Our rack servers carry four or eight flat GPU modules each, and air no longer cools them.
We need a liquid cold plate that lies on one module and passes its heat to the server's coolant loop.

1. Volume: 20,000 a year. Factory cost: 80 US dollars at most.
2. Heat: 700 W from a 34 x 44 mm chip, its top under 90 °C. Regulators add 30 W at each end of the module, their cases under 110 °C.
3. Coolant: 25% propylene glycol in water, 1.1 l/min per plate, inlet up to 45 °C. Loss under 0.35 bar, speed under 1.5 m/s. No aluminium, zinc or plain steel may touch it.
4. Pressure: 3.4 bar; 10 bar without lasting bulge.
5. Hoses: two of our push-in stems at one end, 14 mm apart. Each needs a mouth 9.7 x 3 deep, then an 8.5 bore to 8.5 deep. Clip legs of 1.5 mm enter from above, 7.9 apart, 1.9 behind the face. Some servers feed a second plate through the first, from its other end; unused connections arrive shut.
6. Leaks: hold 1 ml at each end off the module, where a sensing cord lies.
7. Room: inside the module's 150 x 80 mm outline, at most 22 mm above the chip. The board lies 3.8 mm below the chip's top; regulators stand 2.5 above that top, parts along the long sides 2.6, all ±0.15.
8. Mounting: four sprung screws, 5 mm shanks, on 72 x 70, seated 9.2 mm above the chip. They press with 450 N in all; the chip needs 250 to 350 N.
9. Fitting: one way round only, lifting straight off. Guide holes of 3.2 mm lie at (40, −10) and (−45, 15) from the chip's centre.
10. Threads for carrier, clips and shrouds: M3 on 50 x 50 and 53.4 x 67.6, M2.5 on 127 x 56.4.
11. Mass: 600 g at most.
12. We machine, press, weld, solder and furnace-braze. Regular suppliers cast, forge, extrude, mould, skive, plate and cut rubber.

## Design

## What the numbers ask for

At 1.1 l/min the coolant takes up about 72 W/K, so 760 W warms it by 10.5 K. From a 45 °C inlet it leaves at 55.5 °C. That leaves 34 K for everything between coolant and chip.

A plate that feeds a second one carries 2.2 l/min in its passages. At 10 bar, every square centimetre of wetted wall is pushed with 100 N, and brazing leaves copper soft, yielding near 50 MPa. The four mounting screws bring 112.5 N each.

## Copper where the heat is, something lighter round it

| Question | Choice | Loses, and why |
|---|---|---|
| Body | copper core in an aluminium frame | All copper: the frame's 26.6 cm³ would weigh 237 g instead of 72, and the plate about 685 g |
| Frame | die-cast | Milled: two thirds of a 150 x 80 x 6 plate becomes chips, against the cost target. Moulded plastic: cannot carry the regulators' heat |
| Fins | skived, gaps 0.35 | Milled 1 mm slots at 1.6 pitch: about 60 K from wall to coolant |
| Closing the core | brazed, fin tips included | Gasket and screws: a 2.8 mm base spanning 43.7 mm sees about 75 MPa at 10 bar instead of 9, and a seal there can leak |
| Hose ports | in the end faces | On top: clip legs from above would run along the stem, not across it |

The core is a cover, a finned base and a thin jet plate between them. All are copper, so the coolant meets the frame, and its nickel, only if it leaks.

## Fifty-seven fins over the chip

The fins are 0.25 thick, 3.8 high and 43 long, at 0.6 pitch. Their 56 gaps give 56 × 2 × 3.8 × 43 = 18,300 mm² of wall. With a film coefficient near 5,200 W/m²K and a fin efficiency of 0.68, 700 W costs 11 K. Finer gaps would cool better, but filler would wick into them when the tips are brazed.

The base is 2.8 mm thick under the fins and costs 3.4 K. A 0.2 mm phase change pad of 8 W/mK costs 12 K. At the channels' outlet, the chip's top therefore reaches 45 + 10.5 + 11 + 3.4 + 12 = 82 °C.

## Feeding from the middle

Coolant could run from one end of the fins to the other. I feed it through a 1.5 mm slot across their middle instead, so the coldest coolant meets the middle of the chip and both ends run alike. Loss does not decide this: each half channel loses only 12 × 0.001 × 0.12 × 0.019 / 0.00035² ≈ 220 Pa.

The fins end 0.35 from the room's wall, so the coolant must rise there. It passes two exit slots into gutters in the cover, drops into the 6 mm lanes beside the fins, and rises through notches in the jet plate to the return plenum. A turn that loses the whole head at 1.46 m/s costs about 0.011 bar, so the loss allowance leaves room for these turns.

Supply and return plenums lie side by side in a raised spine. Drilled galleries join each to a port at both ends. At 6 mm bore, 2.2 l/min runs at 1.3 m/s; a 5 mm bore would give 1.9. The seal bores reach 0.15 above the spine's top, so a block 2.4 higher stands over each pair of ports.

## Holding 10 bar in soft copper

The fins tie the base to the jet plate, and this to the cover wherever the ceiling is solid. If those tips alone carried the room's 2,010 N, they would see 2,010 / (57 × 0.25 × 16.75) = 8.4 MPa. The widest opening above them is the supply plenum, 11.75 mm. There the base alone, without help from its fins, sees 1 × 11.75² / (2 × 2.8²) = 9 MPa. The plenum's 2.1 mm roof sees 16 MPa at its edges. The galleries thin it to 1.1 where they run in, off its middle and beside its end walls; the proof test must show that this holds.

## Shutting the far ports

The far ports must still take hose stems one day, so their plugs use the same bores and pin holes. An O-ring of 1.5 mm cord sits in a 1.2 mm gap, squeezed by 20%. At 10 bar a plug pushes outward with 57 N against two spring pins. The pin holes lie outside the seal, and the frame is closed beneath them, so a weep leaves by the port's mouth.

## A frame that clamps, conducts and catches

The cover sits on a machined, greased deck, 3.4 above the frame's underside. The tray floors lie 1.2 lower. Below the deck the near tray holds 2.0 ml and the far one 1.3.

The frame ends 0.4 short of the module's outline all round. The casting's tolerance takes 0.2 of this, and the guide pins' play, which also lets the plate turn a little, takes the rest.

The ears are 1.8 thick at the load holes. If one root carried a screw's load alone, it would see 112.5 × 5.2 / (9.8 × 1.8² / 6) = 110 MPa, against about 160 MPa yield.

Gap pads take up height scatter over the regulators. I allow the pads 150 N, which leaves 300 N for the chip at nominal height. Pads of 1 mm, squeezed by 0.3 ±0.15, would swing by half their force and give the chip 225 to 375 N. So the base is 0.8 thicker than the pressure asks. It lifts the frame, but not the ears' seats, for soft pads of 2.5 mm, squeezed by 1.0 under the trays and 1.1 under the rails. A recess would instead thin the tray floors, which carry the regulators' heat.

The regulators' scatter now moves the pads' force by 150 × 0.15 / 1.0 = 23 N. With the pads' own thickness, ±10%, it moves by 150 × √(0.15² + 0.25²) / 1.0 = 44 N, so the chip gets about 255 to 345 N. Only if all pads and parts lay at their limits the same way would it get 240 to 360 N. That misses the 250 to 350 N and stays open: the pads must be held closer than ±0.18 mm. The extra 0.8 mm of silicone, at 5 W/mK, costs the regulators 30 × 0.0008 / (5 × 0.000864) = 6 K.

Two guide pins stand 10.6 below the frame. They enter the board 2.8 mm before the chip is touched. Turned round, they land on the board and hold the copper off the chip.

## Who makes what

| Piece | Material | Process | What it asks of the shape |
|---|---|---|---|
| Cover | copper | forged, milled, tapped after brazing | corners for the cutter; galleries at most 7.5 diameters deep |
| Base | copper | blanked, milled, skived; chip face skimmed after brazing | nothing above the fin root beside the fins |
| Jet plate | copper sheet, 0.5 | stamped | webs over 1 mm, round corners |
| Frame | aluminium A380, nickel plated | die-cast, faced, drilled, tapped | 2° draft, no undercuts |
| Plug | stainless 316 | turned, drilled, tapped | plain grooves, lead-in chamfer |
| Gap pads | filled silicone | die-cut | stock thickness |

Cost settles the forging. A solid block for the cover weighs about 1.26 kg, and the finished piece about 0.35. Nickel protects the aluminium where it meets copper and may get wet.

Bought: six M2.5 x 8 countersunk screws, two 3 x 14 grooved pins, four 1.5 x 10 spring pins, two EPDM O-rings and the phase change pad.

## Order of assembly

1. Lay braze foil, jet plate, foil and base in the cover. Braze in vacuum, skim the chip face and tap.
2. Push in the ringed plugs and drive their pins. Leak test, proof test, flush and dry.
3. Drive the guide pins into the frame from above. The cover then sits over their heads.
4. Grease the deck, join frame and core, and drive the six screws from below with thread locker, to 0.25 N m.
5. Stick on the pads.

## Check against the brief

| Need | Verdict |
|---|---|
| 1. Volume; cost | Processes suit 20,000 a year; not costed: quotes must be summed against the 80 dollars. Casting the frame and forging the cover serve the price |
| 2. Chip under 90 °C | 82 °C worked out; to be tested |
| 2. Regulators under 110 °C | Estimated at up to 103 °C at the near end, more if the regulators don't fill their pads; their footprint is to be asked of the buyer, the temperature to be tested |
| 3. Loss under 0.35 bar | Channels 0.002 bar; ports and turns to be tested |
| 3. Speed under 1.5 m/s | Met, narrowly, with a second plate: 1.3 in the galleries, up to 1.46 where they enter the supply plenum under its lower roof |
| 3. Wetted metals | Met: copper, silver-copper braze and stainless |
| 4. 10 bar | 16 MPa at the edges of the supply plenum's roof; to be proof tested |
| 5. Hoses, second plate | Four equal ports, two plugged: 14 apart, mouth 9.7 x 3 and bore 8.5 to 8.5 deep met, but for a 0.7 lead-in cone. Clip holes not met: drawn at 1.5, they give the 1.5 legs no play and must be opened, to 1.6 at most for the spring pins. The tray rims lie 4.5 mm below the ports' axes, so a hose over 9 mm thick must bend up to cross them; if the buyer's is thicker, the rims must be notched |
| 6. 1 ml at each end | Met: 2.0 and 1.3 ml |
| 7. Outline, height | Met: 149.2 x 79.2, which leaves 0.4 mm all round for the casting's tolerance and the guide pins' play, and 20 mm of the 22 above the chip |
| 8. Mounting, chip force | Pattern of 72 x 70 and seat height of 9.2 met; chip force worked out at 300 N, and about 255 to 345 over the scatter of regulators and pads, but missed at their limits until the pads are held closer; to be tested, as soft pads stiffen when squeezed |
| 9. One way round, lifts off | Met: upright 3 mm pins in the 3.2 holes, which they miss by 7 mm when turned round |
| 10. Threads | Met: M3 on 50 x 50 and 53.4 x 67.6, M2.5 on 127 x 56.4 |
| 11. 600 g | Met: about 520 g |

**Weak spots still open**
- The plugged galleries are dead ends and trap air, so the loop should be filled under vacuum, if the buyer can do so.
- The trays are shallow. A larger leak reaches the cover's seat, so the cord must report early, before 1.3 ml at the far end; the buyer has yet to confirm it.
- Taking out a plug means unscrewing the frame, then renewing grease and thread locker. Does this suit the buyer's servers with a second plate?
- Soft copper threads limit the screws' torque.
- The two middle screw heads leave only 0.35 mm of frame beside its window at the underside, and they leave no room for a wider base. Moving them out by 0.5 would leave 0.85, but isn't in the model yet.

design.py (build123d, millimetres) builds the pieces and their assembly, and ends with product, the parts list, where each made piece names the folder of its shop programs. Its other words: joins: how the copies of a body hold; order: each copy with the way it comes from, and how far; prop: only held or worked on; part_of: the larger machine; yearly: how many are made in a year; spec: the ratings, loads, sizes and flows of such a product; tools: tool points with their payload.

FILE: design.py
"""Liquid cold plate for a 700 W GPU module: a brazed copper core in a die-cast frame."""
from math import radians, tan

from build123d import *


# Levels above the frame's underside
FLOOR, DECK, RAIL, RIM, EAR = 2.2, 3.4, 4.5, 5, 5.2
WING, SPINE, BLOCK = 8.1, 13.6, 16
CHIP_FACE, SEAM, ROOT = -3.8, -1.5, -1  # underside of the base, its braze land, and foot of the fins

# Frame
FRAME_X, FRAME_Y, CORNER_R = 74.6, 39.6, 2  # 0.4 inside the module's outline, for casting tolerance and the guide pins' play
DRAFT, CAST_R = 2, 0.5  # draft and inside corners of the casting
WALL = 1.3  # root of the rims, thickened for the die
NOTCH_X, NOTCH_Y, NOTCH_R = 48.5, 29.7, 4.7
EAR_FROM, FOOT_TO, EAR_TO, EAR_R, EAR_UNDER = 24.3, 30.3, 40.4, 3, 3.4
RAIL_Y, BEVEL, BEVEL_L = 38.4, 1, 39
LUG_X, LUG_Y, LUG_R, LUG_TOP, LUG_UNDER = 67, 32.5, 3, 4, 1.5
LUG_AT, LUG_D, FAR_LUG_SINK = (70.2, 35.9), 4.2, 4.4
FAR_LUG_D = 3.2  # under its countersink
DECK_X, DECK_Y, DECK_CUT = -49, 27.5, 6
BOSS_D = 6.3
PLAY = 0.3  # round the cover, its skirt and the base
LOAD_D = 5.3  # ISO 273 fine: for the sprung screws of the module's mounting kit, with shanks up to 5


def four(x, y):
    return [(x, y), (-x, y), (-x, -y), (x, -y)]


LOAD_HOLES, EAR_TAPS, BOSSES = four(36, 35), four(26.7, 33.8), four(63.5, 28.2)
GUIDE_D, GUIDE_L = 3, 14  # ISO 8745 grooved pins: their ridges, 3.2 across, bite into holes of 3 H11
GUIDES = [(40, -10), (-45, 15)]  # uneven: they enter the module 2.8 before the chip is touched, one way round only

# Cover
NEAR, FAR = 49.5, -61  # the two port faces
SPINE_Y, SWELL_Y, SWELL_X, SWELL_RUN, SWELL_R = 13.25, 15.25, 19.4, 4, 9
WING_Y, LOBE_Y, LOBE_X, LOBE_ANGLE, LOBE_R, SCALLOP_R = 25, 36.4, 21.6, 60, 8.5, 13.5
BLOCK_L, FLARE, SHOULDER, WING_CUT, SLOPE = WING_Y - SPINE_Y, 3, 5.8, 5, 3
SHOULDER_R = 1.6  # the cutter's corner
ROW_X, ROW_Y, LOBE_SCREW = (-30, 34.6), 20, 28.3
SCREWS = [(x, s * ROW_Y) for x in ROW_X for s in (1, -1)] + [(0, s * LOBE_SCREW) for s in (1, -1)]
SPINE_TAPS, WING_TAPS = [(x, 0) for x in ROW_X], four(25, 25)
SPINE_THREAD, SPINE_DRILLED = 4, 5.5  # depths
SOCKETS, SOCKET_D, SOCKET_DEPTH = four(15.3, WING_Y)[1::2], 6, 3.8
CHAMFER, WING_SINK, EAR_SINK = 0.5, 3.4, 3.7
M25, M25_CORE, M25_CLEAR, M25_HEAD, M3, M3_CORE = 2.5, 2.05, 2.9, 5.6, 3, 2.5  # ISO metric threads and the ISO 10642 head

# The hose stems for the near ports come with the server's loop, each with a U-clip that is pulled from above.
PORT_Y, PORT_Z, MOUTH_D, MOUTH_L, BORE_D = 7, 9.5, 9.7, 3, 8.5
LEAD_IN, LEAD_IN_D = 30, 9.3  # angle and rim of the cone that eases the O-ring into the bore
BORE_L, GALLERY_D, GALLERY_X = 8.5, 6, 16
PIN_D, PIN_BACK, PIN_SPAN = 1.5, 1.9, 7.9
PIN_L, PIN_SUNK = 10, 1.5  # the pins end above the frame, which is closed under the ports so that a weep runs into the trays
ENDS = [(NEAR, 1), (FAR, -1)]  # each face, and the way it looks; the ports in the far face
PINS = [(x - s * PIN_BACK, y + d * PIN_SPAN / 2) for x, s in ENDS for y in (-PORT_Y, PORT_Y) for d in (-1, 1)]
MARK_BACK, MARK_RING, MARK_SQUARE, MARK_DEPTH = 4.9, 2.2, 1.9, 0.25

# Fin room, jet plate and plenums
FIN, FIN_PITCH, FIN_H, FIN_L, FINS = 0.25, 0.6, 3.8, 43, 57  # to 0.5 from the die's ends; gaps of 0.35 stay open when the tips are brazed
ROOM_L, ROOM_W, ROOM_R, LAND = 46, 43.7, 3.5, 3  # oblong, so that neither base nor jet plate goes in crosswise
SPIGOT_PLAY = 0.05  # round the base's raised floor, which centres it in the room
JET_T, JET_PLAY, JET_W, JET_L, JET_NOTCH = 0.5, 0.1, 1.5, 33.3, 3
EXIT_W, EXIT_Y, EXIT_X = 2.5, 19.4, 19.4  # slots over the ends of the channels
GUTTER_W, GUTTER_Y, GUTTER_TOP = 4, 19, 6  # over these slots; they lead to the lanes beside the fins
PLENUM_TOP, PLENUM_W, PLENUM_R, SUPPLY_L, SUPPLY_TO = 11.5, 6.5, 3.2, 36, 1.5
FOIL = 0.05  # braze gap on each side of the jet plate; fin tips and land are milled in one set-up to keep it
CEILING = ROOT + FIN_H + JET_T + 2 * FOIL

# Plugs of the far ports, through which a second plate can be fed; pads; the chip
PLUG_PLAY, PIN_PLAY, GROOVE_AT, GROOVE_W, GROOVE_D = 0.1, 0.4, 5, 2, 6.1
PLUG_L = BORE_L  # pushed home, its neck lies in line with the pin holes
PULL_THREAD, PULL_DRILLED = 4, 5.5  # depths of the M3 hole by which a screw draws it out
HEAD_D, STEM_D = MOUTH_D - 2 * PLUG_PLAY, BORE_D - PLUG_PLAY
NECK_D, NECK_W = PIN_SPAN - PIN_D - PIN_PLAY, PIN_D + PIN_PLAY
NECK_AT = PIN_BACK - NECK_W / 2
RING_D, CORD = 6, 1.5
TRAY_PAD, RAIL_PAD, PAD_T, PAD_R, RAIL_PAD_Y = (18, 48), (44, 4), 2.5, 1, 34.3
TRAY_PAD_X = 59.1
DIE, SUBSTRATE, FILM = (34, 44, 1), (50, 52, 2.8), 0.2
BOARD, GUIDE_HOLE = (100, 36, 4), 3.2  # the strip of the module's board and backing plate that takes the guide pins
LIFT = BOARD[2] + SUBSTRATE[2] + DIE[2] + FILM - CHIP_FACE

STANDING = (Align.CENTER, Align.CENTER, Align.MIN)


def outline(corners):
    """A face from its corners (x, y, radius)."""
    with BuildSketch() as face:
        Polygon(*[(x, y) for x, y, _ in corners], align=None)
        for x, y, r in corners:
            if r:
                fillet(face.vertices().sort_by_distance((x, y, 0))[0], r)
    return face.sketch


def flip_x(corners):
    return [(-x, y, r) for x, y, r in reversed(corners)]


def flip_y(corners):
    return [(x, -y, r) for x, y, r in reversed(corners)]


def both_ends(end, side):
    """Closes an outline of the cover, whose far end is the near end turned half round."""
    side = side + flip_x(side)
    return outline(end + side + [(NEAR + FAR - x, -y, r) for x, y, r in end] + flip_y(side))


def lobe(gap=0):
    """Scallop and lobe of a wing, at a gap outside it."""
    x = LOBE_X + gap * tan(radians(LOBE_ANGLE / 2))
    run = (LOBE_Y - WING_Y) / tan(radians(LOBE_ANGLE))
    return [(x + run, WING_Y + gap, SCALLOP_R - gap), (x, LOBE_Y + gap, LOBE_R + gap)]


def fin_room(gap=0):
    """Outline of the fin room, at a gap outside it."""
    return [(x, y, ROOM_R + gap) for x, y in four(ROOM_L / 2 + gap, ROOM_W / 2 + gap)]


NOSE = [(NEAR, -SPINE_Y, 1), (NEAR, SPINE_Y, 0.5)]
WING_FACE = both_ends([(NEAR - BLOCK_L, -WING_Y, 1.5), *NOSE, (NEAR - SHOULDER, SPINE_Y, SHOULDER_R),
                       (NEAR - SHOULDER, WING_Y - WING_CUT, 1), (NEAR - SHOULDER - WING_CUT, WING_Y, 1)], lobe())
SPINE_FACE = both_ends([(NEAR - BLOCK_L, -SPINE_Y, 5.5), (NEAR - FLARE, -SPINE_Y - FLARE, 1), *NOSE],
                       [(SWELL_X + SWELL_RUN, SPINE_Y, SWELL_R), (SWELL_X, SWELL_Y, SWELL_R)])
BLOCK_FACE = outline([(NEAR - BLOCK_L, -SPINE_Y, 0.5), (NEAR - FLARE, -SPINE_Y - FLARE, 1), *NOSE, (NEAR - BLOCK_L, SPINE_Y, 1)])
END_PLACES = [Location(), Location((NEAR + FAR, 0, 0), (0, 0, 180))]
BASE_FACE, ROOM_FACE, SPIGOT_FACE = (outline(fin_room(gap)) for gap in (LAND, 0, -SPIGOT_PLAY))
GUTTER_FACES = [Pos(0, y) * SlotCenterToCenter(2 * EXIT_X, GUTTER_W) for y in (-GUTTER_Y, GUTTER_Y)]
SUPPLY_W = PORT_Y + PLENUM_W / 2 + SUPPLY_TO
SUPPLY_FACE = Pos(0, SUPPLY_TO - SUPPLY_W / 2) * RectangleRounded(SUPPLY_L, SUPPLY_W, PLENUM_R)
RETURN_FACE = Pos(0, PORT_Y) * RectangleRounded(ROOM_L - 2 * JET_PLAY, PLENUM_W, PLENUM_R)
MARKS = [Pos(x - s * MARK_BACK, y) * sign for x, s in ENDS for y, sign in (  # square: supply; ring: return
    (-PORT_Y, RectangleRounded(MARK_SQUARE, MARK_SQUARE, 0.3, rotation=45)), (PORT_Y, Circle(MARK_RING / 2)))]


def at(z, points):
    return Locations(*[(x, y, z) for x, y in points])


def port(face, way):
    """The room of one port with its gallery, running inward along -x from x = 0."""
    mouth, cone, bore, gallery = MOUTH_D / 2, LEAD_IN_D / 2, BORE_D / 2, GALLERY_D / 2
    depth = way * face - GALLERY_X
    with BuildPart() as room:
        with BuildSketch():
            Polygon((0, 0), (0, mouth + CHAMFER), (-CHAMFER, mouth), (-MOUTH_L, mouth), (-MOUTH_L, cone),
                    (-MOUTH_L - (cone - bore) / tan(radians(LEAD_IN)), bore), (-BORE_L, bore), (-BORE_L, gallery),
                    (-depth, gallery), (-depth - gallery / tan(radians(59)), 0), align=None)
        revolve(axis=Axis.X)
    return room.part


def make_cover():
    with BuildPart() as cover:
        for face, foot, top in [(WING_FACE, DECK, WING), (SPINE_FACE, WING, SPINE), (BASE_FACE, SEAM, DECK),
                                *[(place * BLOCK_FACE, SPINE, BLOCK) for place in END_PLACES]]:
            with BuildSketch(Plane.XY.offset(foot)):
                add(face)
            extrude(amount=top - foot)
        with BuildSketch(Plane.YZ):  # slopes of the lobes
            Polygon((LOBE_Y - SLOPE, WING), (LOBE_Y, WING - SLOPE), (LOBE_Y, WING), align=None)
            mirror(about=Plane.YZ)
        extrude(amount=NEAR, both=True, mode=Mode.SUBTRACT)
        for face, top in [(ROOM_FACE, CEILING), (SUPPLY_FACE, PLENUM_TOP), (RETURN_FACE, PLENUM_TOP), (GUTTER_FACES, GUTTER_TOP)]:
            with BuildSketch(Plane.XY.offset(SEAM)):
                add(face)
            extrude(amount=top - SEAM, mode=Mode.SUBTRACT)
        for x, way in ENDS:
            with at(PORT_Z, [(x, -PORT_Y), (x, PORT_Y)]):
                add(port(x, way), rotation=(0, 0, 90 - 90 * way), mode=Mode.SUBTRACT)
        with at(BLOCK, PINS):
            CounterSinkHole(PIN_D / 2, PIN_D / 2 + CHAMFER, counter_sink_angle=90)
        with at(WING, SCREWS):
            Hole(M25 / 2)
        with at(WING, WING_TAPS):
            CounterSinkHole(M3 / 2, WING_SINK / 2, counter_sink_angle=90)
        with at(WING, SOCKETS):
            CounterSinkHole(SOCKET_D / 2, SOCKET_D / 2 + CHAMFER, SOCKET_DEPTH, counter_sink_angle=90)
        with at(SPINE, SPINE_TAPS):
            CounterBoreHole(M25_CORE / 2, M25 / 2, SPINE_THREAD, SPINE_DRILLED)
        for mark in MARKS:
            path = Pos(Z=BLOCK) * mark.wire()
            with BuildSketch(Plane(path @ 0, x_dir=(0, 0, 1), z_dir=path % 0)):
                Polygon((-MARK_DEPTH, 0), (0, MARK_DEPTH), (0, -MARK_DEPTH), align=None)
            sweep(path=path, mode=Mode.SUBTRACT)
    return cover.part


def make_base():
    with BuildPart() as base:
        for face, foot, top in [(BASE_FACE, CHIP_FACE, SEAM), (SPIGOT_FACE, SEAM, ROOT)]:
            with BuildSketch(Plane.XY.offset(foot)):
                add(face)
            extrude(amount=top - foot)
        with BuildSketch(Plane.XY.offset(ROOT)):
            with GridLocations(FIN_PITCH, 0, FINS, 1):
                Rectangle(FIN, FIN_L)
        extrude(amount=FIN_H)
    return base.part


# The jet plate is symmetric both ways, so it works in every way that it fits; its notches lead to the return plenum
JET_X, JET_Y, JET_NOTCH_Y = ROOM_L / 2 - JET_PLAY, ROOM_W / 2 - JET_PLAY, PORT_Y + PLENUM_W / 2
JET_QUARTER = [(JET_X - JET_NOTCH, JET_NOTCH_Y, 0.5), (JET_X, JET_NOTCH_Y, 0.5), (JET_X, JET_Y, ROOM_R)]
JET_SIDE = flip_y(JET_QUARTER) + JET_QUARTER
JET_CORNERS = JET_SIDE + flip_x(JET_SIDE)
JET_SLOTS = [(0, (JET_L - JET_W) / 2, JET_W), (-EXIT_Y, EXIT_X, EXIT_W), (EXIT_Y, EXIT_X, EXIT_W)]  # y, reach of the centres, width


def make_jet_plate():
    with BuildPart() as plate:
        with BuildSketch():
            add(outline(JET_CORNERS))
            for y, reach, width in JET_SLOTS:
                with Locations((0, y)):
                    SlotCenterToCenter(2 * reach, width, mode=Mode.SUBTRACT)
        extrude(amount=JET_T)
    return plate.part


def drafted(corners, foot, top, angle=DRAFT, r=0):
    """A prism that narrows upward, or downward if the angle is negative; r rounds its narrow end."""
    with BuildPart() as prism:
        with BuildSketch(Plane.XY.offset(foot)):
            add(outline(corners))
        extrude(amount=top - foot)
        draft(prism.faces().sort_by(Axis.Z)[1:-1], Plane.XY.offset(foot), angle)
        if r:
            fillet(prism.edges().group_by(Axis.Z)[-1 if angle > 0 else 0], r)
    return prism.part


def quarters(corners):
    return [corners, flip_x(corners), flip_y(corners), flip_x(flip_y(corners))]


def frame_form():
    """The frame as the upper half of its die shapes it."""
    notch = [(NOTCH_X, FRAME_Y, 1), (NOTCH_X, NOTCH_Y, NOTCH_R), (FOOT_TO, NOTCH_Y, 0)]
    tray = flip_y(notch) + [(FRAME_X, -FRAME_Y, CORNER_R), (FRAME_X, LUG_Y, CORNER_R), (LUG_X, LUG_Y, LUG_R), (LUG_X, FRAME_Y, CORNER_R)] + notch
    lug = [(LUG_X - LUG_R, LUG_Y - LUG_R, 0), (FRAME_X, LUG_Y - LUG_R, 0), (FRAME_X, FRAME_Y, CORNER_R), (LUG_X - LUG_R, FRAME_Y, 0)]
    ear = [(EAR_FROM, WING_Y, 0), (EAR_TO, WING_Y, 0), (EAR_TO, FRAME_Y, EAR_R), (EAR_FROM, FRAME_Y, 0.4)]
    rail = [(FOOT_TO + 1, RAIL_Y + 0.7, 0), (EAR_FROM, RAIL_Y + 0.7, 0), (EAR_FROM, RAIL_Y, 0.5)]
    rail += flip_x(rail)
    x, y, ear_x = FRAME_X - WALL, FRAME_Y - WALL, EAR_TO - FLOOR * tan(radians(DRAFT))
    inside = [(NOTCH_X + WALL, y, 0.8), (NOTCH_X + WALL, NOTCH_Y - WALL, NOTCH_R + WALL),
              (ear_x, NOTCH_Y - WALL, 0.8), (ear_x, WING_Y + PLAY, 2.2), *lobe(PLAY)]
    half = flip_y(inside) + [(x, -y, 1), (x, LUG_Y - WALL, 1.2), (LUG_X - WALL, LUG_Y - WALL, LUG_R + WALL), (LUG_X - WALL, y, 1.2)] + inside
    deck = [(NOTCH_X + WALL, FRAME_Y, 0), (DECK_X, FRAME_Y, 0), (DECK_X, DECK_Y, 1), (FAR + DECK_CUT, DECK_Y, 1), (FAR, DECK_Y - DECK_CUT, 1)]
    with BuildPart() as form:
        add(drafted(rail + flip_y(rail), 0, RAIL))
        add([drafted(corners, 0, RIM) for corners in (tray, flip_x(tray))])
        add([drafted(lug, 0, LUG_TOP), drafted(flip_x(lug), 0, FLOOR)])
        add([drafted(corners, 0, EAR) for corners in quarters(ear)])
        with BuildPart(mode=Mode.SUBTRACT):  # both trays, and the bed of the cover between them
            add(drafted(half + flip_x(half), FLOOR, EAR, -DRAFT, CAST_R))
            add(drafted(deck + flip_y(deck), FLOOR, DECK), mode=Mode.SUBTRACT)
        add(drafted(fin_room(LAND + PLAY), 0, DECK, -DRAFT), mode=Mode.SUBTRACT)  # window for the base
        with BuildSketch(Plane.XY.offset(FLOOR)):
            with Locations(*BOSSES):
                Circle(BOSS_D / 2)
        extrude(amount=RIM - FLOOR, taper=DRAFT)
        fillet(form.edges(Select.LAST).group_by(Axis.Z)[0], CAST_R)
        with BuildSketch(Plane.XY.offset(RAIL)):  # bevels of the rails, running out in cones
            with GridLocations(0, 2 * (RAIL_Y + 2 * BEVEL), 1, 2):
                SlotCenterToCenter(BEVEL_L, 6 * BEVEL)
        extrude(amount=-2 * BEVEL, taper=45, mode=Mode.SUBTRACT)
    return form.part


def frame_casting():
    """The form, less what the lower half of the die takes from under ears and near lug."""
    x, y = FRAME_X + 2, FRAME_Y + 2
    under_ear = [(FOOT_TO, NOTCH_Y, NOTCH_R), (EAR_TO + 2, NOTCH_Y, 0), (EAR_TO + 2, y, 0), (FOOT_TO, y, 0)]
    under_lug = [(LUG_X, LUG_Y, LUG_R), (x, LUG_Y, 0), (x, y, 0), (LUG_X, y, 0)]
    with BuildPart() as casting:
        add(frame_form())
        for corners in quarters(under_ear):
            add(drafted(corners, 0, EAR_UNDER, r=2 * CAST_R), mode=Mode.SUBTRACT)
        add(drafted(under_lug, 0, LUG_UNDER, r=CAST_R), mode=Mode.SUBTRACT)
    return casting.part


def make_frame():
    with BuildPart() as frame:
        add(frame_casting())
        for points, d in [(LOAD_HOLES, LOAD_D), (BOSSES, M25), (GUIDES, GUIDE_D), ([LUG_AT], LUG_D)]:
            with at(EAR, points):
                Hole(d / 2)
        with at(EAR, EAR_TAPS):
            CounterSinkHole(M3 / 2, EAR_SINK / 2, counter_sink_angle=90)
        with Locations((-LUG_AT[0], LUG_AT[1], FLOOR)):
            CounterSinkHole(FAR_LUG_D / 2, FAR_LUG_SINK / 2, counter_sink_angle=90)
        with Locations(*[Location((x, y, 0), (180, 0, 0)) for x, y in SCREWS]):
            CounterSinkHole(M25_CLEAR / 2, M25_HEAD / 2, counter_sink_angle=90)
    return frame.part


def make_plug():
    with BuildPart() as plug:
        for d, start, end in [(HEAD_D, 0, NECK_AT), (NECK_D, NECK_AT, NECK_AT + NECK_W), (STEM_D, NECK_AT + NECK_W, GROOVE_AT),
                              (GROOVE_D, GROOVE_AT, GROOVE_AT + GROOVE_W), (STEM_D, GROOVE_AT + GROOVE_W, PLUG_L)]:
            with Locations((0, 0, start)):
                Cylinder(d / 2, end - start, align=STANDING)
        chamfer(plug.edges().group_by(Axis.Z)[-1], CHAMFER)
        with Locations(Rot(X=180)):
            CounterBoreHole(M3_CORE / 2, M3 / 2, PULL_THREAD, PULL_DRILLED)
    return plug.part


def pad(size, thickness):
    with BuildPart() as sheet:
        with BuildSketch():
            RectangleRounded(*size, PAD_R)
        extrude(amount=thickness)
    return sheet.part


def make_tray_pad():
    return pad(TRAY_PAD, PAD_T)


def make_rail_pad():
    return pad(RAIL_PAD, PAD_T)


def make_film():
    return pad(DIE[:2], FILM)


def make_screw():
    """ISO 10642 M2.5 x 8."""
    head = (M25_HEAD - M25) / 2
    with BuildPart() as screw:
        with BuildSketch(Plane.XZ):
            Polygon((0, 0), (M25_HEAD / 2, 0), (M25 / 2, -head), (M25 / 2, -7.75), (1, -8), (0, -8), align=None)
        revolve(axis=Axis.Z)
        with BuildSketch():
            RegularPolygon(0.75, 6, major_radius=False)
        extrude(amount=-1.1, mode=Mode.SUBTRACT)
    return screw.part


def pin(d, length):
    with BuildPart() as rod:
        Cylinder(d / 2, length, align=STANDING)
        chamfer(rod.edges().filter_by(GeomType.CIRCLE), d / 10)
    return rod.part


def make_guide_pin():
    return pin(GUIDE_D, GUIDE_L)  # without its three grooves and their ridges


def make_spring_pin():
    return pin(PIN_D, PIN_L)  # a slit tube, drawn solid at its fitted size


def make_o_ring():
    with BuildPart() as ring:
        Torus((RING_D + CORD) / 2, CORD / 2)  # drawn free; in the bore it is squeezed by a fifth
    return ring.part

def make_gpu():
    with BuildPart() as gpu:
        for size, foot in [(BOARD, 0), (SUBSTRATE, BOARD[2]), (DIE, BOARD[2] + SUBSTRATE[2])]:
            with Locations((0, 0, foot)):
                Box(*size, align=STANDING)
        with at(BOARD[2], GUIDES):
            CounterSinkHole(GUIDE_HOLE / 2, GUIDE_HOLE / 2 + CHAMFER, counter_sink_angle=90)
    return gpu.part

if __name__ == "__main__":
    screw, plug, ring, spring_pin, guide_pin = make_screw(), make_plug(), make_o_ring(), make_spring_pin(), make_guide_pin()
    tray_pad, rail_pad = make_tray_pad(), make_rail_pad()
    far_ports = [Location((FAR, y, LIFT + PORT_Z), (0, 90, 0)) for y in (-PORT_Y, PORT_Y)]
    assembly = Compound(children=[
        Location((0, 0, LIFT)) * make_frame(),  # Frame-1
        Location((0, 0, LIFT)) * make_cover(),  # Cover-1
        Location((0, 0, LIFT)) * make_base(),  # Base-1
        Location((0, 0, LIFT + ROOT + FIN_H + FOIL)) * make_jet_plate(),  # Jet plate-1
        *[Location((x, y, LIFT), (180, 0, 0)) * screw for x, y in SCREWS],  # Frame screw
        *[place * plug for place in far_ports],  # Plug
        *[place * Pos(Z=GROOVE_AT + GROOVE_W / 2) * ring for place in far_ports],  # O-ring
        *[Location((x, y, LIFT + BLOCK - PIN_SUNK - PIN_L)) * spring_pin for x, y in PINS[4:]],  # Spring pin
        *[Location((x, y, LIFT + DECK - GUIDE_L)) * guide_pin for x, y in GUIDES],  # Guide pin
        *[Location((x, 0, LIFT - PAD_T)) * tray_pad for x in (TRAY_PAD_X, -TRAY_PAD_X)],  # Tray pad
        *[Location((0, y, LIFT - PAD_T)) * rail_pad for y in (RAIL_PAD_Y, -RAIL_PAD_Y)],  # Rail pad
        Location((0, 0, LIFT + CHIP_FACE - FILM)) * make_film(),  # Phase change pad-1
        Location((0, 0, 0)) * make_gpu(),  # GPU-1
    ])


def copies(name, count):
    return [f"{name}-{n + 1}" for n in range(count)]


UP, DOWN = [0, 0, 1], [0, 0, -1]
CLAMP = 450  # newtons on the four ears: 300 for the chip, 150 for the gap pads
GAP_PADS = copies("Tray pad", 2) + copies("Rail pad", 2)
product = {
    "name": "GPU direct liquid cold plate",
    "yearly": 20000,
    "part_of": "liquid-cooled GPU server",
    "pieces": {
        "Frame": {"folder": "frame", "material": "aluminium A380", "finish": "#c0ab94 nickel"},
        # The copper of cover, base and jet plate is oxygen-free C10200
        "Cover": {"folder": "cover", "material": "copper", "finish": "#e88566 copper"},
        "Base": {"folder": "base", "material": "copper", "finish": "#e88566 copper"},
        "Jet plate": {"folder": "jet_plate", "material": "copper", "finish": "copper"},
        "Plug": {"folder": "plug", "material": "stainless steel 316", "finish": "stainless steel"},
        # The pads are soft, ceramic-filled silicone of 5 W/mK, squeezed on the module's regulators, which aren't drawn
        "Tray pad": {"folder": "tray_pad", "material": "silicone", "finish": "grey rubber"},
        "Rail pad": {"folder": "rail_pad", "material": "silicone", "finish": "grey rubber"},
        "Frame screw": {"bought": "ISO10642 M2.5x8", "material": "stainless steel 304", "finish": "stainless steel"},
        "Guide pin": {"bought": "grooved pin ISO 8745 3 x 14", "material": "stainless steel 303", "finish": "stainless steel", "grams": 0.8},
        "Spring pin": {"bought": "spring pin ISO 8752 1.5 x 10", "material": "stainless spring steel 301", "finish": "stainless steel", "grams": 0.1},
        "O-ring": {"bought": "ORING 6x1.5", "material": "rubber EPDM"},
        "Phase change pad": {"bought": "phase change thermal pad 34 x 44 x 0.2, 8 W/mK", "material": "phase change polymer", "finish": "grey plastic", "grams": 0.8},
        "GPU": {"bought": "GPU package 700 W", "prop": True, "material": "silicon", "finish": "dark grey plastic", "grams": 40},
    },
    "joins": [
        ["Base-1", "Cover-1", "braze"], ["Jet plate-1", "Cover-1", "braze"],  # in a vacuum; the silver-copper foil isn't drawn
        ["Base-1", "Jet plate-1", "braze"],  # the fin tips tie the base to the cover against the pressure
        *[[name, "Cover-1", "press"] for name in copies("Spring pin", 4)],
        *[[name, "Frame-1", "press"] for name in copies("Guide pin", 2)],
        # All five pads stick by their own tack, without glue
        *[[name, "Frame-1", "glue"] for name in GAP_PADS], ["Phase change pad-1", "Base-1", "glue"],
        # In service the four sprung screws of the module's mounting kit press the plate on the chip through the ears
        ["Phase change pad-1", "GPU-1", "rests"],
    ],
    "order": [
        {"group": "core", "steps": [
            {"put": ["Cover-1"]},
            {"put": ["Jet plate-1"], "from": DOWN, "travel": 10},
            {"put": ["Base-1"], "from": DOWN, "travel": 10}]},
        {"put": ["@core"]},
        *[step for n in (1, 2) for step in (
            {"group": f"plug {n}", "steps": [{"put": [f"Plug-{n}"]}, {"put": [f"O-ring-{n}"], "from": [1, 0, 0], "travel": 6}]},
            {"put": [f"@plug {n}"], "from": [-1, 0, 0], "travel": 12})],
        {"put": copies("Spring pin", 4), "from": UP, "travel": 15},
        {"group": "frame", "steps": [{"put": ["Frame-1"]}, {"put": copies("Guide pin", 2), "from": UP, "travel": 16}]},
        {"put": ["@frame"], "from": DOWN, "travel": 15},  # with thermal grease on the seat, for the regulators' heat; the film isn't drawn
        {"put": copies("Frame screw", 6), "from": DOWN, "travel": 12},  # with thread locker, to 0.25 N m: the brazed copper is soft
        {"put": GAP_PADS + ["Phase change pad-1"], "from": DOWN, "travel": 8},
        {"put": ["GPU-1"], "from": DOWN, "travel": 12},
    ],
    "spec": {
        "size": [2 * FRAME_X, 2 * FRAME_Y, None], "grams": 520, "watts": 700,  # watts of heat; it draws no current
        "mates": [["Frame-1", "holes 72 x 70"], ["Cover-1", "holes 50"], ["Cover-1", "M3"], ["Frame-1", "M3"]],  # load screws; the loop's carrier and clips
        "loads": [{"in": "Cover-1", "bar": 3.4},
                  *[{"on": "Frame-1", "newtons": CLAMP / 4, "way": DOWN, "at": [x, y, LIFT + EAR]} for x, y in LOAD_HOLES]],
        "swap": {"pull": UP, "grip": "Cover-1", "tools": True},  # first the kit's four load screws are undone; they are no pieces here
        "loop": {"of": "PG25", "lpm": 1.1, "bar": 3.4, "inlet": 45, "drop_bar": 0.35},
        "flows": [{"of": "PG25", "bar": 3.4, "lpm": 1.1,
                   "in": [NEAR - GROOVE_AT, -PORT_Y, LIFT + PORT_Z], "out": [NEAR - GROOVE_AT, PORT_Y, LIFT + PORT_Z]}],
    },
}
